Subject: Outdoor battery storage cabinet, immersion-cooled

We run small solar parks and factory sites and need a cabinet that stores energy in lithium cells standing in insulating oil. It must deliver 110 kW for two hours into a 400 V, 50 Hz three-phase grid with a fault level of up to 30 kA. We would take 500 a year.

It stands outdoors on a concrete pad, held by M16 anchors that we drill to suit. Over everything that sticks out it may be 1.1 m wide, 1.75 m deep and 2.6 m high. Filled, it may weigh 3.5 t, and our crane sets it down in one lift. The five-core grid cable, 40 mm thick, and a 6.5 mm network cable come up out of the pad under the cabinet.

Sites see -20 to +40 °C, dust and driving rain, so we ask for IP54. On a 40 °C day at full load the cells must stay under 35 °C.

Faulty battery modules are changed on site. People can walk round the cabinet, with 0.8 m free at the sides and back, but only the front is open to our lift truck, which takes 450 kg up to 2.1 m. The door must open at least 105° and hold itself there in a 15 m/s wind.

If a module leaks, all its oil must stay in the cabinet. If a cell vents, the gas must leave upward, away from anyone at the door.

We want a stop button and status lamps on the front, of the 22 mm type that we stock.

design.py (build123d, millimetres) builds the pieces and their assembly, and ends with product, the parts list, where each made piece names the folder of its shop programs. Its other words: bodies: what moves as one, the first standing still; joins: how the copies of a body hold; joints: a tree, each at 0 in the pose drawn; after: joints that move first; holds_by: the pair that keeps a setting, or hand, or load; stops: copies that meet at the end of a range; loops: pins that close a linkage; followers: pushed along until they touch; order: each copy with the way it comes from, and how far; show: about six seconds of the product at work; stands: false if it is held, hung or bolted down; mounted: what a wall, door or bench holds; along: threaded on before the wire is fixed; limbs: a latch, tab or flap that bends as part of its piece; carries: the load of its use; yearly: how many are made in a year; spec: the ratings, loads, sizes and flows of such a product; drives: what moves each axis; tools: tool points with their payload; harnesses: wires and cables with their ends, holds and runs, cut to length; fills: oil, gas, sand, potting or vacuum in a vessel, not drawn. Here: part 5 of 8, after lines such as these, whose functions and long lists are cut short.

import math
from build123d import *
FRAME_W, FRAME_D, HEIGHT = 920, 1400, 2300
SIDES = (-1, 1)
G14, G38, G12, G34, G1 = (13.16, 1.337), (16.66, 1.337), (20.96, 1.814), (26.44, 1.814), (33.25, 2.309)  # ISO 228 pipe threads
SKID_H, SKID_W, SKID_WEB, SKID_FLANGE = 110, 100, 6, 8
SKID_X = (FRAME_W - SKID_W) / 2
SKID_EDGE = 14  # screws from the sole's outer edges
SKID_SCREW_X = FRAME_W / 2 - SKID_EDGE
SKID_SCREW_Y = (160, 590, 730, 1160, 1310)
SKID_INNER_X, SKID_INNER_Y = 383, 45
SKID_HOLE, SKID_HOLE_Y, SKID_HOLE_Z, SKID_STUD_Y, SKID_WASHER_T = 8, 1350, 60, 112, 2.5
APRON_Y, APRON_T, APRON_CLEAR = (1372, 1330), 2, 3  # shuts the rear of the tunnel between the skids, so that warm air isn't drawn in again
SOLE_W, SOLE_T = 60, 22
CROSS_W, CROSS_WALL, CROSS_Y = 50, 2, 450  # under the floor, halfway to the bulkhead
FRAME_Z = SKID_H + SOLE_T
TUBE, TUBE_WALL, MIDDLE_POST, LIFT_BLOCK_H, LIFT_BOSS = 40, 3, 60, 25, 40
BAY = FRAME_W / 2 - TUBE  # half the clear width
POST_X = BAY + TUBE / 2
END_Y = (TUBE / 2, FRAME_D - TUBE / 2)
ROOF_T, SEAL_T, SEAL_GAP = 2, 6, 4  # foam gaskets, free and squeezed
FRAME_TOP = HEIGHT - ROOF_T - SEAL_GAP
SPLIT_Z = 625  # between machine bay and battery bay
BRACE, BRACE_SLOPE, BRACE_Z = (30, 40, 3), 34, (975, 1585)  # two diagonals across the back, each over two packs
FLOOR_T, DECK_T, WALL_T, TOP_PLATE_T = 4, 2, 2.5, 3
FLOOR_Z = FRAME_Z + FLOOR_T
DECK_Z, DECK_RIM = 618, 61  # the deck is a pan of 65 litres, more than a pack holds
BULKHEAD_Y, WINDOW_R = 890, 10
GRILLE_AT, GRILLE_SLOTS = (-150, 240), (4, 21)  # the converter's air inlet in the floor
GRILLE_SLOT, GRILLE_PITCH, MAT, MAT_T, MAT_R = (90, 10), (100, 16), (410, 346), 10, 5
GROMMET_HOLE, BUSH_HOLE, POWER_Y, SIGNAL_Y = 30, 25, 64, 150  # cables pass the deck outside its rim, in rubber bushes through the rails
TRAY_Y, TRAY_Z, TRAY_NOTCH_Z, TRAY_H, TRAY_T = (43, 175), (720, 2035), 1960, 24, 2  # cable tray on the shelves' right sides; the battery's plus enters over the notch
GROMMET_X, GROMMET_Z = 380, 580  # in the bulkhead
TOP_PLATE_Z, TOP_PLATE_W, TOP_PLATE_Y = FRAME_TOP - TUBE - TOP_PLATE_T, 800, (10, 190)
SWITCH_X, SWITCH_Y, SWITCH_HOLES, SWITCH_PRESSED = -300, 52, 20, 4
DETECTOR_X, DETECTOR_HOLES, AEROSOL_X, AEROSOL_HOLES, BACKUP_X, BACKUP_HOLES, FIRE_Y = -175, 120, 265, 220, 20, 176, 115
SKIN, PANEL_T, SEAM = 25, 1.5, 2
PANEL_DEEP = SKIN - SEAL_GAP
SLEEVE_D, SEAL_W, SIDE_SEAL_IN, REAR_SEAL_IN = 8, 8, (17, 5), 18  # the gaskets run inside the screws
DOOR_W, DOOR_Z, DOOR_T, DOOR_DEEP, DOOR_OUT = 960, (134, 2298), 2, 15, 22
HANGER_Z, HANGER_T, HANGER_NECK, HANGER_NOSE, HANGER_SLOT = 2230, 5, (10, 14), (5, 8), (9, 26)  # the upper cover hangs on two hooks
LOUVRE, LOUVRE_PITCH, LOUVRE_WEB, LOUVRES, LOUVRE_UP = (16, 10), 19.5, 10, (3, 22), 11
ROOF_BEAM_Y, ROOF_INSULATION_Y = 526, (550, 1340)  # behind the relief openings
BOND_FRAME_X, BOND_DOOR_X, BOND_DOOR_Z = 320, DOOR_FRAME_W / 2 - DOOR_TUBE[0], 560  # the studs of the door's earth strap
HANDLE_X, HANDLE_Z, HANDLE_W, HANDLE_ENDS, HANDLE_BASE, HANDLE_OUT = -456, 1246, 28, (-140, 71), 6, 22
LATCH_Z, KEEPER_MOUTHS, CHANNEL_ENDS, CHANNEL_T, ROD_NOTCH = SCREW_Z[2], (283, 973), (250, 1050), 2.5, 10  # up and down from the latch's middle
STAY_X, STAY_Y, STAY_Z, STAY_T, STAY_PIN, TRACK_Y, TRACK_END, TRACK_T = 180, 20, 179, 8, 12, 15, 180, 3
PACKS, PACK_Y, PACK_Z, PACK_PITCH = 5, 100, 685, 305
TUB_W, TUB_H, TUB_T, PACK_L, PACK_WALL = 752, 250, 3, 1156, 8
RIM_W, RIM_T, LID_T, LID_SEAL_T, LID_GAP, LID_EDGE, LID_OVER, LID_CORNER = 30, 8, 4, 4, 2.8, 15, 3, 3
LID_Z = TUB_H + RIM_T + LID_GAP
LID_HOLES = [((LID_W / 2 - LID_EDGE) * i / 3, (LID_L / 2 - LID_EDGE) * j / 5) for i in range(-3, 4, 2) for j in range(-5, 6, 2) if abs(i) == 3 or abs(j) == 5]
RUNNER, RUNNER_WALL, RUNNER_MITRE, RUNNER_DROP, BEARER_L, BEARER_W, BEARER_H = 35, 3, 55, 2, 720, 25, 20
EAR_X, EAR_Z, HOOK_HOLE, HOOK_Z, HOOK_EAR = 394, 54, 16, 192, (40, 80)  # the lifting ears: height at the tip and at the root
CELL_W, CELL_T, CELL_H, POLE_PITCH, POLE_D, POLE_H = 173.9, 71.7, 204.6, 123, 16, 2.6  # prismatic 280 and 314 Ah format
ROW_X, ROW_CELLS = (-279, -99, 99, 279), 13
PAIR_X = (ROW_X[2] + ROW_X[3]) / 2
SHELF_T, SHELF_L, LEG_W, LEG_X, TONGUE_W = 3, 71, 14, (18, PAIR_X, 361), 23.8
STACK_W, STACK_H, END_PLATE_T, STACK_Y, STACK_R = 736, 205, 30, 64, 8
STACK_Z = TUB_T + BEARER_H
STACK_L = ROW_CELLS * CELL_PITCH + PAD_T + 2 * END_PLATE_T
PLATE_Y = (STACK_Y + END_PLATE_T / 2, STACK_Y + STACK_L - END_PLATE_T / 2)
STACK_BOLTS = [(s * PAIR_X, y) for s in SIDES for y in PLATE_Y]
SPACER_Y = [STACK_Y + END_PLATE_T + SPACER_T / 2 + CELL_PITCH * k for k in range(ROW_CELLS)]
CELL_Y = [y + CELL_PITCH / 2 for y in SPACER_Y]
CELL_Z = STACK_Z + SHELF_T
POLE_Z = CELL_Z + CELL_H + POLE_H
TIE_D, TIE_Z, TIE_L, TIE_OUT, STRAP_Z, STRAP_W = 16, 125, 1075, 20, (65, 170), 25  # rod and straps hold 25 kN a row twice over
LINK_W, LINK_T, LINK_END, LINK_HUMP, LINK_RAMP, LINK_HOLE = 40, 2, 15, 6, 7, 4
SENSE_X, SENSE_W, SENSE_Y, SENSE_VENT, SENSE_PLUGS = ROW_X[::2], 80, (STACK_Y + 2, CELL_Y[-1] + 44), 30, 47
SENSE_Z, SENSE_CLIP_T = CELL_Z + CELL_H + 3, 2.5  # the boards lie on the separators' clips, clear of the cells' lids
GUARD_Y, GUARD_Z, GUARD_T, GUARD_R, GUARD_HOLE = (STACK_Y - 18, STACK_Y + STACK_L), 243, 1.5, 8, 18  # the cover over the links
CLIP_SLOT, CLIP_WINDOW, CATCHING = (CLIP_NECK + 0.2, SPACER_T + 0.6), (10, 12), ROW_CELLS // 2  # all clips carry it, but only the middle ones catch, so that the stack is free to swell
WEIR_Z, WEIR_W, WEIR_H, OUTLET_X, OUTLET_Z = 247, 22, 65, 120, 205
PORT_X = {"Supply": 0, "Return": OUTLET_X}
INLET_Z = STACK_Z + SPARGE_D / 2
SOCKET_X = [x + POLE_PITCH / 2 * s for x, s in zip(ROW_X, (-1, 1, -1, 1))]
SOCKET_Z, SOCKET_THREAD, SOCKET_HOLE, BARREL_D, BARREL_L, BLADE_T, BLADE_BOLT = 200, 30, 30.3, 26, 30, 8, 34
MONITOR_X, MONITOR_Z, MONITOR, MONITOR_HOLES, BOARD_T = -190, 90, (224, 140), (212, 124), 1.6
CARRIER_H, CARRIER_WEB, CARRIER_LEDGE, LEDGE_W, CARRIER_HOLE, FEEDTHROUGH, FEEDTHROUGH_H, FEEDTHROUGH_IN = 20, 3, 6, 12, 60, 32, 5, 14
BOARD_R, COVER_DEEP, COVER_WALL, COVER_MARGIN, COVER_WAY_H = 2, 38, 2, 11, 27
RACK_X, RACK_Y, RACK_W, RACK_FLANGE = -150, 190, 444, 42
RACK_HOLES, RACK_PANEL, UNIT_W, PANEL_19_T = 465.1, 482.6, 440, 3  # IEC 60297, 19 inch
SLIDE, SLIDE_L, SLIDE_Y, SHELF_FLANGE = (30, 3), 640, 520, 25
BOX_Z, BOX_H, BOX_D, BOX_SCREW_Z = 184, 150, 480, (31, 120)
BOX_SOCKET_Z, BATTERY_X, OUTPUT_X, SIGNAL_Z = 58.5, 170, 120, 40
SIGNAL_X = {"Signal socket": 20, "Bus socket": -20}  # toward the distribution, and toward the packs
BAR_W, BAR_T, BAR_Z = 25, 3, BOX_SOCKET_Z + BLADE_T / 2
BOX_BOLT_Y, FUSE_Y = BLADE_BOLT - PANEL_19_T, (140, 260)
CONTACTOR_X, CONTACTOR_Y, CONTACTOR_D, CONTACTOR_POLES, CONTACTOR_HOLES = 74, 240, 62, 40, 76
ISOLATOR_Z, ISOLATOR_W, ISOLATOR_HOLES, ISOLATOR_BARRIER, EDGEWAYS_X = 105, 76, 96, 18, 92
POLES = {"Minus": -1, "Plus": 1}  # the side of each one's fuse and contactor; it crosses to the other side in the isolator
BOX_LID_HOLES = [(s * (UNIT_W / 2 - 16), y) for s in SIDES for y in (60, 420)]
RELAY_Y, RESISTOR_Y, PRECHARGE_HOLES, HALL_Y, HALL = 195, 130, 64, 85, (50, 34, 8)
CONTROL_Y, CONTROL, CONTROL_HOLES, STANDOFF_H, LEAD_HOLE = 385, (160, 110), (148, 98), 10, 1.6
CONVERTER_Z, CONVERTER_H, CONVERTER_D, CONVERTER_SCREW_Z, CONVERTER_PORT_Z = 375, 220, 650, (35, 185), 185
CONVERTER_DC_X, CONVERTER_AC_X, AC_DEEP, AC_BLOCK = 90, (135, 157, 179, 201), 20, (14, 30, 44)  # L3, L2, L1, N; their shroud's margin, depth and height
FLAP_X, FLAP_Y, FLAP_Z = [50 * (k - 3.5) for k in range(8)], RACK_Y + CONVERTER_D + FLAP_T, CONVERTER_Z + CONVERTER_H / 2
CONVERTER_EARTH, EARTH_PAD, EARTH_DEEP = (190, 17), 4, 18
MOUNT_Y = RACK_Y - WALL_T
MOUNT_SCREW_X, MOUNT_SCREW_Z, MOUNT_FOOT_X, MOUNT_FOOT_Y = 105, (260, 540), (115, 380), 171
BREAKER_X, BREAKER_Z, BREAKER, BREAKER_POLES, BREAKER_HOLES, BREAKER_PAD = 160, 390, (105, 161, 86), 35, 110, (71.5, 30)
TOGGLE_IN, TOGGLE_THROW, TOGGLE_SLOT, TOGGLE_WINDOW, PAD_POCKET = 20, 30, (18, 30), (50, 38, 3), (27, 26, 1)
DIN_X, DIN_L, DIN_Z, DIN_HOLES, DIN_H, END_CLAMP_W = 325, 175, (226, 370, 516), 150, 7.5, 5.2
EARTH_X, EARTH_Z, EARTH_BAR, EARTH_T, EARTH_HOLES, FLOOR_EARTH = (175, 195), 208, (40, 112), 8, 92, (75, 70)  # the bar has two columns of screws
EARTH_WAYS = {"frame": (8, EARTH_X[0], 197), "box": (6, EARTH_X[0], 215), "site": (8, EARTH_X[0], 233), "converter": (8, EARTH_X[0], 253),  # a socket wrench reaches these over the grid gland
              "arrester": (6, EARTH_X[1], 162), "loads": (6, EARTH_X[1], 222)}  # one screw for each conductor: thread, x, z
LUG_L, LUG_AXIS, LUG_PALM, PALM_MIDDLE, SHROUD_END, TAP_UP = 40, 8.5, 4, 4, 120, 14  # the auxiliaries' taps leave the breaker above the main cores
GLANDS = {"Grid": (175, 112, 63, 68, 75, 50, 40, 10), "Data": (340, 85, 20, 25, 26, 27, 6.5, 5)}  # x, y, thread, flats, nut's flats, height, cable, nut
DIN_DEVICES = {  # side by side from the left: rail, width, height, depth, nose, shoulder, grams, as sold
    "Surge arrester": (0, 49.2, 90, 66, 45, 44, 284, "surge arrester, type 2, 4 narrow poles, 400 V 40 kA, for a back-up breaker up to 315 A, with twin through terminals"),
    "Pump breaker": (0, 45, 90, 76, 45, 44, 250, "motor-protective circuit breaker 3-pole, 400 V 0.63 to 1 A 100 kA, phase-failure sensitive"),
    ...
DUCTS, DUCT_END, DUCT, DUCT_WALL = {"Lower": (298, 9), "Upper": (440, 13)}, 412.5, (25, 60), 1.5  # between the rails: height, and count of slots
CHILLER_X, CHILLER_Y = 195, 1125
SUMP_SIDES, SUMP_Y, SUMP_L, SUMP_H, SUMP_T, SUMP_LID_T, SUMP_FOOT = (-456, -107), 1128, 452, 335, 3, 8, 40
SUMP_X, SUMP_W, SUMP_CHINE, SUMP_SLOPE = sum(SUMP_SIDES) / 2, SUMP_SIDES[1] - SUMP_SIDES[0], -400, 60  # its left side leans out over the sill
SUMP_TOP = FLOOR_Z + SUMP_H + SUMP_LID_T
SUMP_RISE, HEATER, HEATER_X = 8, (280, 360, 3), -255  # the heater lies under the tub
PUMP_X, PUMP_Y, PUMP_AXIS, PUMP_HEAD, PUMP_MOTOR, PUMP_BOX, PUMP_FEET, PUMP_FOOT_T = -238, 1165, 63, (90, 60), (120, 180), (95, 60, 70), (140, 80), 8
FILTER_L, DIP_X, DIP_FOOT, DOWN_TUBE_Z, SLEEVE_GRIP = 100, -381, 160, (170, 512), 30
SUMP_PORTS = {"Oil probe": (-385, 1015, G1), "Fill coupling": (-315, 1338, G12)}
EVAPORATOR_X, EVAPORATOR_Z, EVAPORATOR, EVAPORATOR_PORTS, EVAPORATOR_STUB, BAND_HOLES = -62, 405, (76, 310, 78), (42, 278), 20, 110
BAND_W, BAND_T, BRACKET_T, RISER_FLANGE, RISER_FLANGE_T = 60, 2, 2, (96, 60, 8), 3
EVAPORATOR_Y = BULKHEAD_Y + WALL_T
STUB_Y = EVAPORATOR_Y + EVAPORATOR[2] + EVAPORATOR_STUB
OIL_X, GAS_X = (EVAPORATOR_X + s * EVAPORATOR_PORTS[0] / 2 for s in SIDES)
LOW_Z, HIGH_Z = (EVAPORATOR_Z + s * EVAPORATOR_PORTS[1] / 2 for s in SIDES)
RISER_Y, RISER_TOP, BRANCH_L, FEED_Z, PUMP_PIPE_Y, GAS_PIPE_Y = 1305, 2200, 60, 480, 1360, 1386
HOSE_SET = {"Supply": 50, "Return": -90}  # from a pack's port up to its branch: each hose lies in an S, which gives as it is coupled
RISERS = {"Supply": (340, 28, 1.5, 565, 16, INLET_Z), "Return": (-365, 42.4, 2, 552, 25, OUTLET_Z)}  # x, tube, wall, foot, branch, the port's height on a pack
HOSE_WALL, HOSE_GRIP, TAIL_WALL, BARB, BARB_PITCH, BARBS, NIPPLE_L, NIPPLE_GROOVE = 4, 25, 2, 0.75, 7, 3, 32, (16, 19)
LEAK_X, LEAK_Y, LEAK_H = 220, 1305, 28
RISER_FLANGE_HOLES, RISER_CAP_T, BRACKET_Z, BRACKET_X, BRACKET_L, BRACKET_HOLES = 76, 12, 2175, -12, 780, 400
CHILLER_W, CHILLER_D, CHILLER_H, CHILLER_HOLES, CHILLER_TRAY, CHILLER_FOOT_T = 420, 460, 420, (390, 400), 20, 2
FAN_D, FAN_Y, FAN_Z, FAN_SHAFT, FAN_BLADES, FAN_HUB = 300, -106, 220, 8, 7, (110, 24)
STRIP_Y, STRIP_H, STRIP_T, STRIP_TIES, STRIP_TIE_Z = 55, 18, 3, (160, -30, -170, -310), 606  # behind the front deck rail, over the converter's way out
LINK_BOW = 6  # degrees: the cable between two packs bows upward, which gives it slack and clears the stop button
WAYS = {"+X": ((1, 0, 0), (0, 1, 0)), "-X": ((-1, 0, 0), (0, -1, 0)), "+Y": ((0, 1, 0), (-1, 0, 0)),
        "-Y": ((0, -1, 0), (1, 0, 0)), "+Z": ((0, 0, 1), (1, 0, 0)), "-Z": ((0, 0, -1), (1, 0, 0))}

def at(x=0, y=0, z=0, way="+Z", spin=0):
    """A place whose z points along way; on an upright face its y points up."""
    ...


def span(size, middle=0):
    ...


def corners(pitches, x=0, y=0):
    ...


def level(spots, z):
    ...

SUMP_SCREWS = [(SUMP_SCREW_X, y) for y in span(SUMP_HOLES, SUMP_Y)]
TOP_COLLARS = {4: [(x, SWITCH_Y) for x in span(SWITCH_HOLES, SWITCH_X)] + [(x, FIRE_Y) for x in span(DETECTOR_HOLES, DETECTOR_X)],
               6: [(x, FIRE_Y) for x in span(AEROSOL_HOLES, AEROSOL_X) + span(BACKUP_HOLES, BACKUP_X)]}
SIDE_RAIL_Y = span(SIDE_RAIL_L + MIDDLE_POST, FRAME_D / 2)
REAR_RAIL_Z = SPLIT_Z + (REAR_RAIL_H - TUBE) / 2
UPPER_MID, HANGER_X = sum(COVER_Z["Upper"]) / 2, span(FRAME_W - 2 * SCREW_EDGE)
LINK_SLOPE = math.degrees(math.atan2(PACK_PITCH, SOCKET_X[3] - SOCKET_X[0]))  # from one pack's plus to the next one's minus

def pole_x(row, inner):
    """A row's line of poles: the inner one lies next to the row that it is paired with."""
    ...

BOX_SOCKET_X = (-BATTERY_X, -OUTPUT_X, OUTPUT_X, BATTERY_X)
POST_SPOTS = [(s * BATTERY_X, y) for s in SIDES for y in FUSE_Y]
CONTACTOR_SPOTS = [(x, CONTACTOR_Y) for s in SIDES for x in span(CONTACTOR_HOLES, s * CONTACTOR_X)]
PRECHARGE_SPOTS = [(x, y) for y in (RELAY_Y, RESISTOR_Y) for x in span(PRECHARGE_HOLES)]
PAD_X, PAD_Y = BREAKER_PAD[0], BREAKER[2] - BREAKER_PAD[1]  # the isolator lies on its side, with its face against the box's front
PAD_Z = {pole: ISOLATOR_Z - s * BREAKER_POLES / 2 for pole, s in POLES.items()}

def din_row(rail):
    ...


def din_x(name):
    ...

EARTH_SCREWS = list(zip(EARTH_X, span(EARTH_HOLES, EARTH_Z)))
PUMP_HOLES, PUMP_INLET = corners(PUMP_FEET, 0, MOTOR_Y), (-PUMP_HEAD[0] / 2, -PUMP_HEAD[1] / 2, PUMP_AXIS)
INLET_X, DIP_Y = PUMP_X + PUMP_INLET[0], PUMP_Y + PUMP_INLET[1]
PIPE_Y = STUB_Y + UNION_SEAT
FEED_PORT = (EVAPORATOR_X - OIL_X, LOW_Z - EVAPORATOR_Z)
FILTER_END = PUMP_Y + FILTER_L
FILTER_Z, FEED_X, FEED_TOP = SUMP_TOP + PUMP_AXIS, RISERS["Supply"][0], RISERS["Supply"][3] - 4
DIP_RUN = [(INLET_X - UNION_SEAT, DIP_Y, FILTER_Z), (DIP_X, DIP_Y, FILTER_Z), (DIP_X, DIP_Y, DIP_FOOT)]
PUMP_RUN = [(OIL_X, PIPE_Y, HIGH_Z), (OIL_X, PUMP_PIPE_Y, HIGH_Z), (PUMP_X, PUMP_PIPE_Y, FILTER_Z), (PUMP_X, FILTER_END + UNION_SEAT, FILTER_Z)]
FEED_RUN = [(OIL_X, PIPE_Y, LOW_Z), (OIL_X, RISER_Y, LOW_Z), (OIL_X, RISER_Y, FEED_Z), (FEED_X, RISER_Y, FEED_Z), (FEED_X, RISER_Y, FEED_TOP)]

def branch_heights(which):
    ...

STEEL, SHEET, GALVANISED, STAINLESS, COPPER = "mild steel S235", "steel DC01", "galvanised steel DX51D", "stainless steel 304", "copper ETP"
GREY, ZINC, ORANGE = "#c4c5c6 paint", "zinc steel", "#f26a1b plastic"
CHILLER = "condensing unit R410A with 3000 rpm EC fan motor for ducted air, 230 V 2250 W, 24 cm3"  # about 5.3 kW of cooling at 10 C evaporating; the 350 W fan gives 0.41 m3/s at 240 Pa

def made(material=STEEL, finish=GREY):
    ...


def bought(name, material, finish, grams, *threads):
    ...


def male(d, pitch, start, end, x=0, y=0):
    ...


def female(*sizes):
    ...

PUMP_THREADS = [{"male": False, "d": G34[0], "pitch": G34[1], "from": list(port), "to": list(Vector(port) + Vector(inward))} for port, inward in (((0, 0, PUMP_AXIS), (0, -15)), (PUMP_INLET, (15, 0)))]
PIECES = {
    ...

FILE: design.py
    "Extinguisher": bought("aerosol fire extinguisher 300 g, 24 V release and thermal release", "steel", "red paint", 1600),
    "Backup battery": bought("UPS battery LiFePO4 24 V 6 Ah with protection board, thermistor and 4 A fuse", "ABS V0", "black plastic", 1400),
    # Oil plant
    "Chiller frame": bought(CHILLER, STEEL, "black paint", 37300),
    "Chiller fan": bought(CHILLER, "aluminium", "aluminium", 260),
    "Chiller pipes": bought(CHILLER, "copper", "copper", 498),
    "Evaporator": bought("brazed plate evaporator, refrigerant to oil, 76 x 310, 30 plates, three ports G3/4 and a brazing socket 28", "stainless steel 316", "stainless", 3400,
                         *[male(*G34, 82, 98, *port) for port in corners(EVAPORATOR_PORTS) if port != FEED_PORT]),
    "Evaporator band": made(STAINLESS, "stainless"),
    "Oil union": bought("press union with swivel nut G3/4 to tube 28, FKM", STAINLESS, "stainless", 95, female(*G34, -14, 0)),
    "Pump union": bought("compression union G3/4 male to tube 28", STAINLESS, "stainless", 95, male(*G34, 0, -14)),
    "Suction union": bought("brazing union G3/4 female to tube 12", "brass", "brass", 100, female(*G34, -14, 0)),
    "Expansion valve": bought("thermostatic expansion valve R410A 5 kW, G3/4 to tube 8", "brass", "brass", 180, female(*G34, -14, 0)),
    "Suction pipe": made("copper", "copper"),
    "Liquid pipe": made("copper", "copper"),
    "Sump shell": made(STAINLESS, "stainless"),
    "Front sump end": made(STAINLESS, "stainless"),
    "Rear sump end": made(STAINLESS, "stainless"),
    "Sump baffle": made(STAINLESS, "stainless"),
    "Sump lid": made(STAINLESS, "stainless"),
    "Dip tube": made(STAINLESS, "stainless"),
    "Down tube": made(STAINLESS, "stainless"),
    "Return sleeve": bought("oil hose 42 x 4 with two crimped ear clips", "rubber NBR", "black rubber", 130),
    "Oil pump": bought("self-priming gerotor oil pump 25 L/min with 1.5 bar relief valve and motor 400 V 250 W", "cast iron and aluminium", "grey paint", 7500, *PUMP_THREADS),
    "Oil filter": bought("spin-on line filter G3/4, 25 micron, 60 L/min", "aluminium", "white paint", 750, male(*G34, 0, -12), female(*G34, FILTER_L, FILTER_L - 15)),
    "Oil heater": bought("self-adhesive heater mat 280 x 360, 230 V 1000 W, with thermostat and thermal fuse", "silicone", "red rubber", 480),
    "Oil probe": bought("oil level and temperature probe 24 V, 4-20 mA, hung by its lead from a G1 plug", STAINLESS, "stainless", 280, male(*G1, 0, -12)),
    "Fill coupling": bought("self-sealing quick coupling G1/2 with dip hose", STAINLESS, "stainless", 190, male(*G12, 0, -12)),
    "Pump pipe": made(STAINLESS, "stainless"),
    "Feed pipe": made(STAINLESS, "stainless"),
    "Pipe coupling": bought("press coupling for tube 28, FKM", STAINLESS, "stainless", 70),
    "Supply riser": made(STAINLESS, "stainless"),
    "Return riser": made(STAINLESS, "stainless"),
    "Supply branch": made(STAINLESS, "stainless"),
    "Return branch": made(STAINLESS, "stainless"),
    "Supply cap": made(STAINLESS, "stainless"),
    "Return cap": made(STAINLESS, "stainless"),
    "Supply flange": made(STAINLESS, "stainless"),
    "Return flange": made(STAINLESS, "stainless"),
    "Riser bracket": made(STAINLESS, "stainless"),
    "Gas sensor": bought("hydrogen sensor 24 V 1 W in a vent head G1/2", "aluminium", "blue paint", 150, male(*G12, 0, -12)),
    "Pressure sensor": bought("pressure transmitter G1/4, 0 to 2.5 bar, 24 V, 4-20 mA, M12", STAINLESS, "stainless", 64, male(*G14, 0, -12)),
    "Leak sensor": bought("optical oil leak sensor 24 V 0.5 W on a pot magnet, with 7 m of oil-proof lead", "steel", "black paint", 70),
    "Supply hose": bought("oil hose 16 x 4 with crimp ferrules, 4.5 mm orifice, check valve and angled quick-coupling socket", "rubber NBR", "black rubber", 260),
    "Return hose": bought("oil hose 25 x 4 with crimp ferrules and angled quick-coupling socket", "rubber NBR", "black rubber", 450),
    # Fasteners
    "Skid screw": bought("socket head screw M12 x 30 with captive plain washer, A2-70", STAINLESS, "stainless", 49, male(12, 1.75, -5, -30)),
    "Panel screw": bought(f"flanged button screw M6 x 30 with captive spacer sleeve {SLEEVE_D} x {SKIN}, A2-70", STAINLESS, "stainless", 12, male(6, 1, -SKIN, -30)),
    "Roof screw": bought(f"flanged button screw M6 x 12 with captive spacer sleeve {SLEEVE_D} x {ROOF_T + SEAL_GAP}, A2-70", STAINLESS, "stainless", 6, male(6, 1, -ROOF_T - SEAL_GAP, -12)),
    "Flange bolt M8x12": bought("serrated hex flange bolt M8 x 12, class 8.8, zinc plated, DIN 6921", "steel, class 8.8", ZINC, 14.6, male(8, 1.25, -2, -12)),
    "Flange bolt M8x16": bought("serrated hex flange bolt M8 x 16, class 8.8, zinc plated, DIN 6921", "steel, class 8.8", ZINC, 15.9, male(8, 1.25, -2.5, -16)),
    "Contact screw": bought("hexagon screw M8 x 18 with captive conical washer, class 8.8, zinc plated, DIN 6900-5", "steel, class 8.8", ZINC, 15, male(8, 1.25, -1, -16)),
    "Flange nut M16": bought("serrated flange nut M16, class 8, zinc plated, DIN 6923", "steel, class 8", ZINC, 48, female(TIE_D, 2, 0, 16)),
}
for title, entry in PIECES.items():
    if "bought" not in entry:
        entry["folder"] = title.lower().replace(" ", "_")


# ---------------------------------------------------------------- Places, joins and order of assembly

PLACES, JOINS, ORDER = {}, [], []
STAGES = {}  # the copy after which a stage of the wiring is laid
SOCKETS, ROW_LINKS = {}, []  # the battery sockets of the box and of each pack; the links of each row of cells, from the front
RACK_FACE = RACK_Y - PANEL_19_T
CONVERTER_PAD = (RACK_X + CONVERTER_EARTH[0], RACK_FACE - EARTH_PAD, CONVERTER_Z + CONVERTER_EARTH[1])
HEADS = {"Cap": "ISO4762", "Button": "ISO7380", "Countersunk": "ISO10642", "Hexagon": "ISO4017"}


def place(piece, *places):
    """Adds copies of a piece and gives their names."""
    known = PLACES.setdefault(piece, [])
    known.extend(places)
    return [f"{piece}-{k + 1}" for k in range(len(known) - len(places), len(known))]


def put(steps, names, way, travel, then=()):
    """The way in, read outward: travel along way, then any further moves."""
    first = [travel * u for u in WAYS[way][0]]
    steps.append({"put": list(names), **({"path": [first, *then]} if then else {"from": WAYS[way][0], "travel": travel})})
    return names


def fit(steps, piece, places, way="+Z", travel=60, then=()):
    return put(steps, place(piece, *places), way, travel, then)


def screw(steps, head, d, length, spots, way="+Z", then=()):
    piece = f"{head} screw M{d}x{length}"
    PIECES[piece] = {"bought": f"{HEADS[head]} M{d}x{length}", "finish": "stainless"}
    return fit(steps, piece, [at(*spot, way) for spot in spots], way, length + 2, then)


def bring(steps, name, group, way="+Z", travel=60, then=()):
    """Builds a group aside and puts it in."""
    steps.append({"group": name, "steps": group})
    put(steps, ["@" + name], way, travel, then)


def join(kind, these, those):
    JOINS.extend([a, b, kind] for a in these for b in those)


def pair(kind, these, those):
    JOINS.extend([a, b, kind] for a, b in zip(these, those))


def members(steps):
    return [name for step in steps for name in (members(step["steps"]) if "group" in step else step["put"]) if name[0] != "@"]


def shifted(origin, spots):
    return [tuple(origin.position + Vector(spot)) for spot in spots]


def on_door(x, z, out=0, spin=0):
    return at(x, -DOOR_OUT - out, z, "-Y", spin)


def earth_stud(steps, spot, way, on):
    join("weld", fit(steps, "Earth stud", [spot], way), on)
    fit(steps, "Earth nut", [spot], way)


def lay_frame():
    steps, middle = [], FRAME_D / 2
    ends = fit(steps, "Sole end bar", [at(0, 0, SKID_H)])
    sides = fit(steps, "Sole side bar", [at(s * (FRAME_W - SOLE_W) / 2, middle, SKID_H + SOLE_T / 2) * Rot(0, 90 - 90 * s, 0) for s in SIDES], "+Y")
    ends += fit(steps, "Sole end bar", [at(0, FRAME_D, SKID_H, spin=180)], "+Y")
    cross = fit(steps, "Sole cross tube", [at(0, CROSS_Y, SKID_H + SOLE_T / 2)])
    join("weld", ends + cross, sides)

    corner = fit(steps, "Corner post", [at(-POST_X, END_Y[0], FRAME_Z, spin=-90), at(-POST_X, END_Y[1], FRAME_Z, spin=180), at(POST_X, END_Y[1], FRAME_Z, spin=90)])
    hinge = fit(steps, "Hinge post", [at(POST_X, END_Y[0], FRAME_Z)])
    front, rear = corner[:1] + hinge, corner[1:]
    join("weld", front, ends[:1])
    join("weld", rear, ends[1:])

    def rails(z, end_pieces, side_pieces, rear_z=None):
        """Gives the two end rails, then those of the left and of the right side."""
        tubes = fit(steps, end_pieces[0], [at(0, END_Y[0], z)], "-Y") + fit(steps, end_pieces[1], [at(0, END_Y[1], rear_z or z)], "+Y")
        join("weld", tubes[:1], front)
        join("weld", tubes[1:], rear)
        for k, way in enumerate(("-X", "+X")):
            along = [fit(steps, piece, [at(SIDES[k] * POST_X, y, z)], way)[0] for piece, y in side_pieces[k]]
            pair("weld", [along[0], along[-1]], [front[k], rear[k]])
            tubes = tubes + along
        return tubes

    sills = rails(FRAME_Z + TUBE / 2, ("Front sill", "End rail"), ([("Left sill", middle)], [("Right sill", middle)]))
    pair("weld", sills[2:], sides)
    between = fit(steps, "Middle post", [at(s * POST_X, middle, FRAME_Z, spin=90 - 90 * s) for s in SIDES])
    pair("weld", between, sills[2:])
    floor = fit(steps, "Floor", [at(z=FRAME_Z)], travel=HEIGHT)
    join("weld", floor, ends + sides + cross)
    bulkhead = fit(steps, "Bulkhead", [at(0, BULKHEAD_Y, FLOOR_Z)], travel=HEIGHT)
    join("weld", bulkhead, floor + sills[2:])
    walls = []
    for s, hand, way in ((-1, "Left", "+X"), (1, "Right", "-X")):
        group = []
        wall = fit(group, f"{hand} bay wall", [at(RACK_X, RACK_Y, FLOOR_Z)])
        join("weld", fit(group, "Bay slide", [at(RACK_X + s * RACK_W / 2, SLIDE_Y, BOX_Z, spin=90 + 90 * s)], way), wall)
        bring(steps, f"{hand.lower()} bay wall", group, travel=HEIGHT)
        walls += wall
    join("weld", walls, floor + bulkhead)
    join("weld", fit(steps, "Converter shelf", [at(RACK_X, SLIDE_Y, CONVERTER_Z)], travel=HEIGHT), walls)
    baffle = fit(steps, "Air baffle", [at(RACK_X, FLAP_Y, FLOOR_Z)], travel=HEIGHT)
    join("weld", baffle, walls)
    deck = fit(steps, "Deck", [at(z=DECK_Z)], travel=HEIGHT)
    deck_rails = rails(SPLIT_Z, ("End rail", "Rear deck rail"), 2 * [list(zip(("Cable rail", "Side rail"), SIDE_RAIL_Y))], REAR_RAIL_Z)
    join("weld", deck_rails[2:4], between[:1])
    join("weld", deck_rails[4:], between[1:])
    join("weld", deck, deck_rails[:2] + bulkhead + walls)
    join("weld", bulkhead, deck_rails[3::2])
    join("weld", fit(steps, "Tie strip", [at(0, STRIP_Y)], "-Z", 20, [[0, -150, 0]]), deck)
    shelves = fit(steps, "Pack shelf", [at(0, PACK_Y, PACK_Z - RUNNER_DROP + PACK_PITCH * n) for n in range(PACKS)], "-Y", FRAME_D)
    join("weld", shelves, front + between + rear)
    braces = fit(steps, "Rear brace", [at(0, FRAME_D - BRACE[0] / 2, z) * Rot(0, -BRACE_SLOPE, 0) for z in BRACE_Z], "+Y")
    join("weld", braces, rear)
    pair("weld", braces, shelves[1::2])
    join("weld", fit(steps, "Cable tray", [at(BAY, 0, TRAY_Z[0])], "+X"), shelves)
    pair("weld", fit(steps, "Lifting block", [at(s * POST_X, y, FRAME_TOP - LIFT_BLOCK_H) for y in END_Y for s in SIDES]), front + rear)
    heads = rails(FRAME_TOP - TUBE / 2, ("Front top rail", "Rear top rail"), 2 * [[("Long rail", middle)]])
    pair("weld", heads[2:], between)
    for s, way, *edges in zip(SIDES, ("-X", "+X"), between, rear, deck_rails[3::2], heads[2:]):
        join("weld", fit(steps, "Shear panel", [at(s * POST_X, SIDE_RAIL_Y[1], SPLIT_Z + TUBE / 2)], way), edges)
    join("weld", fit(steps, "Roof beam", [at(0, ROOF_BEAM_Y, HEIGHT - ROOF_T - TUBE / 2)]), heads[2:])
    join("weld", fit(steps, "Top plate", [at(z=TOP_PLATE_Z)], "-Z", 10, [[0, -220, 0]]), heads[:1])
    join("weld", fit(steps, "Rod keeper", [at(HANDLE_X, 0, LATCH_Z + s * mouth, "-Y", 90 - 90 * s) for s in SIDES for mouth in KEEPER_MOUTHS], "-Y"), front[:1])
    pair("weld", fit(steps, "Cover hook", [at(x, FRAME_D, HANGER_Z) for x in HANGER_X], "+Y"), rear)
    join("weld", fit(steps, "Stay post", [at(STAY_X, STAY_Y, FRAME_Z + TUBE)]), sills[:1])

    earth_stud(steps, at(BOND_FRAME_X, END_Y[0], SPLIT_Z - TUBE / 2, "-Z"), "-Z", deck_rails[:1])

    skids = fit(ORDER, "Skid", [at(s * SKID_X) for s in SIDES])
    join("weld", fit(ORDER, "Earth stud", [at(SKID_INNER_X, SKID_STUD_Y, SKID_H - SKID_FLANGE, "-Z")], "-X"), skids[1:])
    bring(ORDER, "frame", steps)
    under = SKID_H - SKID_FLANGE
    fit(ORDER, "Earth nut", [at(SKID_INNER_X, SKID_STUD_Y, under, "-Z")], "-Z", 25, [[0, -200, 0]])
    fit(ORDER, "Air apron", [at()], "+Y")
    for s in SIDES:
        bolts = [(s * SKID_SCREW_X, y) for y in span(FRAME_D - 2 * SKID_EDGE, middle)]
        fit(ORDER, "Skid screw", [at(x, y, under - SKID_WASHER_T, "-Z") for x, y in bolts], "-Z", 32, [[s * SKID_W, 0, 0]])
        screw(ORDER, "Cap", 6, 20, [(s * SKID_SCREW_X, y, under) for y in SKID_SCREW_Y], "-Z", [[s * SKID_W, 0, 0]])
        screw(ORDER, "Button", 10, 25, [(s * SKID_INNER_X, SKID_INNER_Y, under)], "-Z", [[0, -SKID_W, 0]])
        screw(ORDER, "Button", 10, 25, [(s * SKID_INNER_X, FRAME_D - SKID_INNER_Y, under - APRON_T)], "-Z", [[0, SKID_W, 0]])
    join("glue", fit(ORDER, "Front filter mat", [at(*GRILLE_AT, FLOOR_Z)], travel=5), floor)  # on self-adhesive hook tape, from which it pulls off
    for which, (x, y, thread, *_) in GLANDS.items():
        fit(ORDER, f"{which} gland", [at(x, y, FLOOR_Z)])
        fit(ORDER, f"Locknut M{thread}", [at(x, y, FRAME_Z, "-Z")], "-Z", 30)
    for piece, y in (("Power bush", POWER_Y), ("Signal bush", SIGNAL_Y)):
        pair("snap", fit(ORDER, piece, [at(s * POST_X, y, SPLIT_Z - TUBE / 2) for s in SIDES], travel=50), deck_rails[2::2])
    join("glue", fit(ORDER, "Flap sheet", [at(RACK_X, FLAP_Y, FLAP_Z, "-Y")], "-Y", 900), baffle)  # by its rim and bars, with silicone adhesive
    join("glue", fit(ORDER, "Condenser seal", [at(CHILLER_X, EVAPORATOR_Y, FLOOR_Z + FAN_Z, "+Y")], "+Y", 600), bulkhead)
    join("snap", fit(ORDER, "Cable grommet", [at(GROMMET_X, BULKHEAD_Y, GROMMET_Z, "+Y")], "+Y", 20), bulkhead)

def lay_oil_plant():
    evaporator = fit(ORDER, "Evaporator", [at(EVAPORATOR_X, EVAPORATOR_Y, EVAPORATOR_Z, "+Y")], "+Y", 600)
    fit(ORDER, "Evaporator band", [at(EVAPORATOR_X, EVAPORATOR_Y, EVAPORATOR_Z, "+Y")], "+Y", 600)
    screw(ORDER, "Cap", 6, 10, [(x, EVAPORATOR_Y + BAND_T, EVAPORATOR_Z) for x in span(BAND_HOLES, EVAPORATOR_X)], "+Y")
    gas = fit(ORDER, "Suction union", [at(GAS_X, STUB_Y, HIGH_Z, "+Y")], "+Y", 500) + fit(ORDER, "Expansion valve", [at(GAS_X, STUB_Y, LOW_Z, "+Y")], "+Y", 500)

    rearward = [0, 600, 0]
    chiller = at(CHILLER_X, CHILLER_Y, FLOOR_Z)
    stubs = place("Chiller pipes", chiller)
    put(ORDER, place("Chiller frame", chiller) + place("Chiller fan", chiller * at(0, FAN_Y, FAN_Z, "-Y")) + stubs, "+Y", 4.8, [[0, 0, TUBE], rearward])
    for s, x in zip(SIDES, span(CHILLER_HOLES[0], CHILLER_X)):
        fit(ORDER, "Flange bolt M8x12", [at(x, y, FLOOR_Z + CHILLER_FOOT_T) for y in span(CHILLER_HOLES[1], CHILLER_Y)], "+Z", 14, [[5 * s, 0, 0], [0, 0, 34], rearward])

    steps = []
    feed = fit(steps, "Feed pipe", [at(*FEED_RUN[0])])
    coupling = fit(steps, "Pipe coupling", [at(FEED_X, RISER_Y, FEED_TOP + 2)])
    join("crimp", coupling, feed)
    bring(ORDER, "feed line", steps, "+Y", 500)
    join("solder", feed, evaporator)  # torch brazed

    steps = []
    sump = [at(0, SUMP_Y, FLOOR_Z)]
    tub = fit(steps, "Sump shell", sump)
    join("weld", fit(steps, "Sump baffle", sump, travel=SUMP_H), tub)
    ends = fit(steps, "Front sump end", sump, "-Y") + fit(steps, "Rear sump end", sump, "+Y")
    lid = fit(steps, "Sump lid", [at(SUMP_X, SUMP_Y, FLOOR_Z + SUMP_H)])
    join("weld", ends, tub)
    join("weld", lid, tub + ends)
    dip = fit(steps, "Dip tube", [at(*DIP_RUN[0])], travel=SUMP_H)
    down = fit(steps, "Down tube", [at(RISERS["Return"][0], RISER_Y, DOWN_TUBE_Z[0])], travel=SUMP_H)
    join("weld", dip + down, lid)
    join("glue", fit(steps, "Oil heater", [at(HEATER_X, SUMP_Y, FLOOR_Z + SUMP_RISE)], "-Z"), tub)
    for piece, (x, y, _) in SUMP_PORTS.items():
        fit(steps, piece, [at(x, y, SUMP_TOP)], travel=SUMP_H)
    bring(ORDER, "sump", steps, "+Z", TUBE - 2, [[-500, 0, 0]])  # it goes in and out behind the left rear panel, with the cabinet on its pad
    screw(ORDER, "Hexagon", 6, 12, level(SUMP_SCREWS, FRAME_Z + TUBE + SUMP_T), then=[[-100, 0, 0]])
    sleeve = fit(ORDER, "Return sleeve", [at(RISERS["Return"][0], RISER_Y, DOWN_TUBE_Z[1] - SLEEVE_GRIP)], "+Z", SLEEVE_GRIP + 2, [[0, -40, 0], [110, 0, 0], [0, 0, -SLEEVE_GRIP], rearward])

    steps = []  # filter and unions are screwed into the pump while it is free to turn
    fit(steps, "Oil pump", [at(PUMP_X, PUMP_Y, SUMP_TOP)])
    join("crimp", fit(steps, "Pump union", [at(INLET_X, DIP_Y, FILTER_Z, "-X")], "-X"), dip)
    fit(steps, "Oil filter", [at(PUMP_X, PUMP_Y, FILTER_Z, "+Y", -90)], "+Y")
    outlet = fit(steps, "Pump union", [at(PUMP_X, FILTER_END, FILTER_Z, "+Y")], "+Y")
    bring(ORDER, "pump", steps, "+X", 45, [[0, 30, 0], [30, 0, 0], rearward])
    for s, way_in in zip(SIDES, ([[-300, 0, 0]], [[20, 0, 0], rearward])):
        screw(ORDER, "Hexagon", 6, 16, [(PUMP_X + x, PUMP_Y + y, SUMP_TOP + PUMP_FOOT_T) for x, y in PUMP_HOLES if s * x > 0], then=way_in)  # with a locking thread sealant
    steps = []  # the union is pressed on at the bench; in the cabinet only its nut is turned
    pipe = fit(steps, "Pump pipe", [at(*PUMP_RUN[0])])
    join("crimp", fit(steps, "Oil union", [at(OIL_X, STUB_Y, HIGH_Z, "+Y")], "-Y"), pipe)
    bring(ORDER, "pump line", steps, "+Y", 500)
    join("crimp", outlet, pipe)
    for piece, z, union in zip(("Suction pipe", "Liquid pipe"), (HIGH_Z, LOW_Z), gas):
        join("solder", fit(ORDER, piece, [at(GAS_X, PIPE_Y, z)], "+Y", 500), [union, *stubs])  # torch brazed

    for which, (x, _, _, foot, *_) in RISERS.items():
        steps, way = [], "-X" if x > 0 else "+X"
        riser = fit(steps, f"{which} riser", [at(x, RISER_Y, foot, spin=180 * (x > 0))])
        join("weld", fit(steps, f"{which} flange", [at(x, RISER_Y, DECK_Z + DECK_T)], "-Z", 500), riser)
        heights = [foot + z for z in branch_heights(which)]
        tails = fit(steps, f"{which} branch", [at(x, RISER_Y, z, way) for z in heights], way)
        join("weld", tails, riser)
        join("weld", fit(steps, f"{which} cap", [at(x, RISER_Y, RISER_TOP)]), riser)
        bring(ORDER, f"{which.lower()} riser", steps, travel=HEIGHT)
        screw(ORDER, "Button", 5, 10, [(u, RISER_Y, DECK_Z + DECK_T + RISER_FLANGE_T) for u in span(RISER_FLANGE_HOLES, x)], then=[[0, -300, 0], [-x, 0, 0], [0, 0, HEIGHT]])  # flange and screws are bedded in oil-proof sealant
        pair("crimp", fit(ORDER, f"{which} hose", [at(PORT_X[which], PACK_Y + PACK_L, z - HOSE_SET[which], "+Y", 180 * (x > 0)) for z in heights], way, HOSE_GRIP + 5), tails)
    join("crimp", coupling, ["Supply riser-1"])
    join("crimp", sleeve, down + ["Return riser-1"])
    fit(ORDER, "Riser bracket", [at(BRACKET_X, FRAME_D - TUBE, BRACKET_Z)], travel=150)
    screw(ORDER, "Cap", 6, 10, [(x, FRAME_D - TUBE - BRACKET_T, FRAME_TOP - TUBE / 2) for x in span(BRACKET_HOLES, BRACKET_X)], "-Y")
    fit(ORDER, "Gas sensor", [at(RISERS["Return"][0], RISER_Y, RISER_TOP + RISER_CAP_T)], travel=120)
    fit(ORDER, "Pressure sensor", [at(FEED_X, RISER_Y, RISER_TOP + RISER_CAP_T)], travel=120)
    join("magnet", fit(ORDER, "Leak sensor", [at(LEAK_X, LEAK_Y, DECK_Z + DECK_T, spin=180)], "+Z", 20, [[0, -300, 0], [0, 0, HEIGHT]]), ["Deck-1"])


def lay_switch(steps, case, toggle, spot):
    put(steps, place(case, spot) + place(toggle, spot * Pos(0, 0, BREAKER[2] - TOGGLE_IN) * Rot(-TOGGLE_THROW / 2, 0, 0)), "-Y", 60)


def lay_isolator(box):
    """Its four bars are bolted on at the bench, since the box's front hides those screws."""
    steps = []
    lay_switch(steps, "Battery isolator", "Isolator toggle", box * at(0, BREAKER[2], ISOLATOR_Z, "-Y", 90))
    for pole, way in zip(POLES, ("-X", "+X")):
        fit(steps, f"{pole} contactor bar", [box], way)
    for pole in POLES:
        fit(steps, f"{pole} output bar", [box], "-Y")
    fit(steps, "Contact screw", [box * at(s * PAD_X, PAD_Y - BAR_T, z, "-Y") for s in SIDES for z in PAD_Z.values()], "-Y", 90)
    return steps


def earth_way(way):
    _, x, z = EARTH_WAYS[way]
    return x, MOUNT_Y - EARTH_T, z


def lay_electrics():
    steps, box = [], at(RACK_X, RACK_Y, BOX_Z)
    tray = fit(steps, "Box tray", [box])
    join("weld", fit(steps, "Box front", [box], "-Y"), tray)
    board_spots = corners(CONTROL_HOLES, 0, CONTROL_Y)
    join("press", fit(steps, "Standoff", [box * at(x, y) for x, y in board_spots], "-Z"), tray)  # self-clinching
    SOCKETS["box"] = fit(steps, "Power socket", [box * at(x, -PANEL_19_T, BOX_SOCKET_Z, "-Y") for x in BOX_SOCKET_X], "-Y")
    fit(steps, "Socket nut", [box * at(x, 0, BOX_SOCKET_Z, "+Y") for x in BOX_SOCKET_X], "+Y", 50)
    for piece, x in SIGNAL_X.items():
        fit(steps, piece, [box * at(x, -PANEL_19_T, SIGNAL_Z, "-Y")], "-Y")
    bring(steps, "isolator", lay_isolator(box), "+Y", 30, [[0, 0, BOX_H]])
    screw(steps, "Button", 5, 12, shifted(box, [(x, -PANEL_19_T, ISOLATOR_Z) for x in span(ISOLATOR_HOLES)]), "-Y")
    fit(steps, "Fuse post", [box * at(x, y, WALL_T) for x, y in POST_SPOTS], travel=BOX_H)
    screw(steps, "Cap", 8, 12, shifted(box, level(POST_SPOTS, 0)), "-Z")
    fit(steps, "Main contactor", [box * at(s * CONTACTOR_X, CONTACTOR_Y, WALL_T) for s in SIDES], "+Y", 40, [[0, 0, BOX_H]])
    screw(steps, "Button", 5, 10, shifted(box, level(CONTACTOR_SPOTS, WALL_T + 4)))
    fit(steps, "Precharge relay", [box * at(0, RELAY_Y, WALL_T)], travel=BOX_H)
    fit(steps, "Precharge resistor", [box * at(0, RESISTOR_Y, WALL_T)], travel=BOX_H)
    screw(steps, "Button", 4, 8, shifted(box, level(PRECHARGE_SPOTS, WALL_T + 3)))
    fit(steps, "Control board", [box * at(0, CONTROL_Y, STANDOFF_H)], travel=BOX_H)
    screw(steps, "Cap", 3, 6, shifted(box, level(board_spots, STANDOFF_H + BOARD_T)))
    fit(steps, "Shunt", [box * at(-BATTERY_X, BOX_BOLT_Y, BAR_Z)], travel=BOX_H)
    sensed = []
    bar = fit(sensed, "Battery bar", [box * at(BATTERY_X, BOX_BOLT_Y, BAR_Z)])
    join("press", fit(sensed, "Hall sensor", [box * at(BATTERY_X, HALL_Y, BAR_Z + BAR_T / 2)], "-Y", 120), bar)
    bring(steps, "sensed bar", sensed, travel=BOX_H)
    fit(steps, "Fuse bar", [box * at(s * BATTERY_X, FUSE_Y[1], BAR_Z, spin=90 * s) for s in SIDES], travel=BOX_H)
    fit(steps, "Main fuse", [box * at(s * BATTERY_X, FUSE_Y[0], BAR_Z + BAR_T) for s in SIDES], travel=BOX_H)
    single = [(x, BOX_BOLT_Y) for x in BOX_SOCKET_X] + corners((2 * CONTACTOR_X, CONTACTOR_POLES), 0, CONTACTOR_Y)
    fit(steps, "Contact screw", [box * at(*spot) for spot in level(single, BAR_Z + BAR_T) + level(POST_SPOTS, BAR_Z + 2 * BAR_T)], travel=BOX_H)
    fit(steps, "Box lid", [box * at(z=BOX_H)])
    screw(steps, "Button", 4, 6, shifted(box, level(BOX_LID_HOLES, BOX_H + PANEL_T)))
    bring(ORDER, "high-voltage box", steps, "-Y", 750)
    fit(ORDER, "Converter", [at(RACK_X, RACK_Y, CONVERTER_Z)], "-Y", 900)
    heights = [BOX_Z + z for z in BOX_SCREW_Z] + [CONVERTER_Z + z for z in CONVERTER_SCREW_Z]
    screw(ORDER, "Cap", 6, 10, [(x, RACK_FACE, z) for x in span(RACK_HOLES, RACK_X) for z in heights], "-Y")

    steps = []
    fit(steps, "Mounting plate", [at(0, MOUNT_Y, FLOOR_Z)])
    breaker = at(BREAKER_X, MOUNT_Y, BREAKER_Z, "-Y")
    lay_switch(steps, "Grid breaker", "Breaker toggle", breaker)
    screw(steps, "Cap", 5, 90, [(x, MOUNT_Y - BREAKER[2], z) for x, z in corners((BREAKER_POLES, BREAKER_HOLES), BREAKER_X, BREAKER_Z)], "-Y")
    fit(steps, "Earth bar", [at(0, MOUNT_Y, 0, "-Y")], "-Y")
    screw(steps, "Hexagon", 6, 16, [(x, MOUNT_Y - EARTH_T, z) for x, z in EARTH_SCREWS], "-Y")
    rails = fit(steps, "Device rail", [at(DIN_X, MOUNT_Y, z, "-Y") for z in DIN_Z], "-Y")
    screw(steps, "Button", 5, 10, [(x, MOUNT_Y - 1, z) for z in DIN_Z for x in span(DIN_HOLES, DIN_X)], "-Y")
    rows = [span(sum(din_row(rail).values()) + END_CLAMP_W, DIN_X) for rail in range(len(DIN_Z))]
    pair("clamp", fit(steps, "End clamp", [at(row[0], MOUNT_Y, z, "-Y") for row, z in zip(rows, DIN_Z)], "+X", 200), rails)
    for piece, (rail, *_) in DIN_DEVICES.items():
        fit(steps, piece, [at(din_x(piece), MOUNT_Y, DIN_Z[rail], "-Y")], "+X", 200)
    pair("clamp", fit(steps, "End clamp", [at(row[1], MOUNT_Y, z, "-Y") for row, z in zip(rows, DIN_Z)], "+X", 200), rails)
    for which, (z, _) in DUCTS.items():
        join("press", fit(steps, f"{which} duct", [at(0, MOUNT_Y, z, "-Y")], "-Y", 130), ["Mounting plate-1"])
    screw(steps, "Hexagon", 6, 12, [earth_way(way) for way in ("arrester", "loads")], "-Y")
    bring(ORDER, "distribution", steps, "+Z", TUBE - FLOOR_T + 1, [[500, 0, 0]])
    screw(ORDER, "Cap", 6, 10, [(MOUNT_SCREW_X, MOUNT_Y, z) for z in MOUNT_SCREW_Z], "-Y")
    screw(ORDER, "Hexagon", 6, 12, [(x, MOUNT_FOOT_Y, FLOOR_Z + WALL_T) for x in MOUNT_FOOT_X], then=[[0, -100, 0], [0, 0, 37], [0, -200, 0]])
    line, load = ([breaker * at(k * BREAKER_POLES, s * BREAKER_PAD[0], BREAKER_PAD[1]) for k in (-1, 0, 1)] for s in SIDES)
    fit(ORDER, "Cable lug", load, "-Y", 90)
    earths = [at(*spot, "-Y") for spot in (*map(earth_way, ("frame", "site", "converter")), CONVERTER_PAD)]
    fit(ORDER, "Contact screw", [lug * Pos(0, 0, LUG_PALM) for lug in load] + line + earths, "-Y", 90)
    fit(ORDER, "Contact screw", [at(*FLOOR_EARTH, FLOOR_Z)], travel=90)  # the floor is left bare under its lug
    screw(ORDER, "Hexagon", 6, 12, [earth_way("box")], "-Y")
    join("press", fit(ORDER, "Terminal cover", [breaker * Rot(0, 0, 90 - 90 * s) for s in SIDES], "-Y", 200), ["Grid breaker-1"])

    switch = at(SWITCH_X, SWITCH_Y, TOP_PLATE_Z, "-Z")
    put(ORDER, place("Door switch", switch) + place("Door switch plunger", switch * Pos(0, -SWITCH_PRESSED, 0)), "-Z", 60)
    screw(ORDER, "Cap", 4, 35, [(x, SWITCH_Y, TOP_PLATE_Z - 30) for x in span(SWITCH_HOLES, SWITCH_X)], "-Z")
    fit(ORDER, "Fire detector", [at(DETECTOR_X, FIRE_Y, TOP_PLATE_Z, "-Z")], "-Z")
    screw(ORDER, "Button", 4, 8, [(x, FIRE_Y, TOP_PLATE_Z - 3) for x in span(DETECTOR_HOLES, DETECTOR_X)], "-Z")
    fit(ORDER, "Extinguisher", [at(AEROSOL_X, FIRE_Y, TOP_PLATE_Z, "-Z")], "-Z")
    fit(ORDER, "Backup battery", [at(BACKUP_X, FIRE_Y, TOP_PLATE_Z, "-Z")], "-Z")
    screw(ORDER, "Cap", 6, 10, level(TOP_COLLARS[6], TOP_PLATE_Z - 3), "-Z")


def lay_stack(origin):
    """52 cells in series: back along one row, forward along the next; the service plug joins the two pairs of rows."""
    steps, separators, cells = [], [], []
    plates = fit(steps, "Front end plate", [origin * at(0, PLATE_Y[0], STACK_Z)])
    for k, y in enumerate(SPACER_Y):
        separators += fit(steps, "Separator", [origin * at(0, y, STACK_Z)], "+Y", 20)
        cells.append(fit(steps, "Cell", [origin * at(x, CELL_Y[k], CELL_Z, spin=180 * (k % 2)) for x in ROW_X], "+Y", SHELF_L + 5))
    pad = fit(steps, "Swell pad", [origin * at(0, CELL_Y[-1] + CELL_T / 2, STACK_Z)], "+Y", 20)
    plates = plates + fit(steps, "Rear end plate", [origin * at(0, PLATE_Y[1], STACK_Z, spin=180)], "+Y", 20)
    join("glue", pad, plates[1:])
    middle = STACK_Y + STACK_L / 2
    join("tie", fit(steps, "Strap", [origin * at(0, middle, z) for z in STRAP_Z], travel=STACK_H), plates)  # wound round the pressed stack, tensioned and welded shut
    fit(steps, "Tie rod", [origin * at(0, STACK_Y - TIE_OUT, TIE_Z, "-Y")], "-Y", TIE_L)
    fit(steps, "Flange nut M16", [origin * at(0, STACK_Y, TIE_Z, "-Y")], "-Y", 20)

    for s, rows in zip(SIDES, ((0, 1), (2, 3))):  # the links of two rows are set on the cells in a jig and laser welded
        links = place("Cross link", origin * at(s * PAIR_X, CELL_Y[-1], POLE_Z))
        join("weld", links, [cells[-1][row] for row in rows])
        for row, bar in zip(rows, ("Minus bar", "Plus bar")):
            links += place(bar, origin * at(SOCKET_X[row], CELL_Y[0], POLE_Z))
            join("weld", links[-1:], [cells[0][row]])
            for k in range(ROW_CELLS - 1):
                links += place("Cell link", origin * at(pole_x(row, k % 2 == 0), SPACER_Y[k + 1], POLE_Z))
                join("weld", links[-1:], [cells[k][row], cells[k + 1][row]])
            ROW_LINKS.append(links[-ROW_CELLS:] + links[:1])
        put(steps, links, "+Z", 60)
    join("snap", fit(steps, "Sense board", [origin * at(x, 0, SENSE_Z) for x in SENSE_X]), [separators[CATCHING]])  # their wires are then welded to the links by ultrasound
    join("snap", fit(steps, "Link cover", [origin * at(z=GUARD_Z)]), [separators[CATCHING]])  # before the live stack is lifted
    return steps


def lay_pack(n):
    steps, origin, middle = [], at(0, PACK_Y, PACK_Z + PACK_PITCH * n), PACK_L / 2
    tub = fit(steps, "Pack tub", [origin * at(0, middle)])
    bearers = fit(steps, "Pack bearer", [origin * at(0, y, TUB_T) for y in (PLATE_Y[0], *[y + BEARER_W for y in SPACER_Y[4:-1:4]], PLATE_Y[1])], travel=TUB_H)
    runners = fit(steps, "Pack runner", [origin * at(s * (TUB_W + RUNNER) / 2, PACK_WALL, RUNNER / 2 - RUNNER_DROP) * Rot(0, 90 - 90 * s, 0) for s in SIDES], "-Z")
    rear = fit(steps, "Pack rear", [origin * at(0, PACK_L - PACK_WALL)], "+Y")
    front = fit(steps, "Pack front", [origin], "-Y")
    join("weld", bearers + runners + rear + front, tub)
    join("weld", runners, front)
    join("weld", fit(steps, "Sparge tube", [origin * at(0, PACK_WALL, INLET_Z)], travel=TUB_H), front + rear)
    join("weld", fit(steps, "Weir", [origin * at(0, PACK_L - PACK_WALL, WEIR_Z)], travel=100), tub + rear)
    join("weld", fit(steps, "Pack rim", [origin * at(0, middle, TUB_H)]), tub + front + rear)
    join("weld", fit(steps, "Monitor carrier", [origin * at(MONITOR_X, 0, MONITOR_Z, "-Y")], "-Y"), front)

    SOCKETS[n] = fit(steps, "Power socket", [origin * at(x, 0, SOCKET_Z, "-Y") for x in SOCKET_X[::3]], "-Y")
    fit(steps, "Service socket", [origin * at(0, 0, SOCKET_Z, "-Y")], "-Y")
    fit(steps, "Socket nut", [origin * at(x, PACK_WALL, SOCKET_Z, "+Y") for x in SOCKET_X], "+Y", 50)
    fit(steps, "Sense feedthrough", [origin * at(MONITOR_X, 0, MONITOR_Z, "-Y")], "-Y")
    join("snap", fit(steps, "Inlet coupling", [origin * at(0, PACK_L, INLET_Z, "+Y")], "+Y"), [f"Supply hose-{n + 1}"])  # both hoses are coupled by hand from behind, once the pack is in
    join("snap", fit(steps, "Outlet coupling", [origin * at(OUTLET_X, PACK_L, OUTLET_Z, "+Y")], "+Y"), [f"Return hose-{n + 1}"])
    bring(steps, f"cell stack {n + 1}", lay_stack(origin), travel=TUB_H + 20)
    screw(steps, "Cap", 10, 220, shifted(origin, level(STACK_BOLTS, STACK_Z + STACK_H)))
    STAGES[f"pack {n + 1}"] = fit(steps, "Contact screw", [origin * at(x, BLADE_BOLT, SOCKET_Z + BLADE_T / 2 + LINK_T) for x in SOCKET_X], travel=80)[-1]
    fit(steps, "Pack gasket", [origin * at(0, middle, TUB_H + RIM_T)])
    lid = fit(steps, "Pack lid", [origin * at(0, middle, LID_Z)])
    screw(steps, "Button", 5, 12, shifted(origin, [(x, middle + y, LID_Z + LID_T - LID_GAP) for x, y in LID_HOLES]))
    join("snap", fit(steps, "Relief valve", [origin * at(0, middle, LID_Z + LID_T)]), lid)
    fit(steps, "Monitor board", [origin * at(MONITOR_X, -CARRIER_H, MONITOR_Z, "-Y")], "-Y")
    fit(steps, "Monitor cover", [origin * at(MONITOR_X, 0, MONITOR_Z, "-Y")], "-Y")
    screw(steps, "Button", 4, 12, shifted(origin, [(x, -CARRIER_H - BOARD_T - COVER_WALL, z) for x, z in corners(MONITOR_HOLES, MONITOR_X, MONITOR_Z)]), "-Y")

    bring(ORDER, f"pack {n + 1}", steps, "-Y", FRAME_D)
    fit(ORDER, "Flange bolt M8x16", [origin * at(s * EAR_X, 0, EAR_Z, "-Y") for s in SIDES], "-Y", 140)


def place_of(copy):
    piece, _, number = copy.rpartition("-")
    return PLACES[piece][int(number) - 1]

def lay_battery_plugs():
    """Gives each battery cable's two plugs, each with its socket. The service plugs go in after them, so that no cable is live while it is handled."""
    def plug(socket, spin, travel=40, spot=None):  # all battery plugs push on, latch, and let go by a button
        names = fit(ORDER, "Power plug", [(spot or place_of(socket)) * Rot(0, 0, spin)], "-Y", travel)
        join("press", names, [socket])
        return names[0], socket

    minus, *outputs, plus = SOCKETS["box"]
    cables = {f"Converter {pole}": (plug(socket, 90, 220), plug("Converter-1", -90, 220, at(x, RACK_FACE, CONVERTER_Z + CONVERTER_PORT_Z, "-Y")))
              for pole, socket, x in zip(("plus", "minus"), outputs, span(2 * CONVERTER_DC_X, RACK_X))}
    cables |= {f"Pack link {n}": (plug(SOCKETS[n - 1][1], 180 - LINK_SLOPE - LINK_BOW), plug(SOCKETS[n][0], -LINK_SLOPE)) for n in range(1, PACKS)}
    cables["Battery minus"] = plug(SOCKETS[0][0], -135), plug(minus, 135, 220)
    cables["Battery plus"] = plug(SOCKETS[PACKS - 1][1], -45), plug(plus, -45, 220)
    bases = [f"Service socket-{n + 1}" for n in range(PACKS)]
    pair("press", fit(ORDER, "Service plug", [place_of(base) for base in bases], "-Y", 140), bases)  # latched by its own lever
    return cables


def line_panel(steps, which, panel, face, inside):
    core = fit(steps, f"{which} insulation", [face * Pos(0, 0, -PANEL_T)], inside)
    liner = fit(steps, f"{which} liner", [face * Pos(0, 0, -PANEL_DEEP)], inside)
    join("glue", core, panel + liner)
    return liner


def frame_mat(steps, frame, mat, panel, face, inside):
    frame = fit(steps, frame, [face * Pos(0, 0, -PANEL_DEEP)], inside)
    join("weld", frame, panel)
    join("glue", fit(steps, mat, [face * Pos(0, LOUVRE_UP, -PANEL_DEEP - MAT_T)], inside), frame)  # on self-adhesive hook tape, from which it pulls off
    return frame
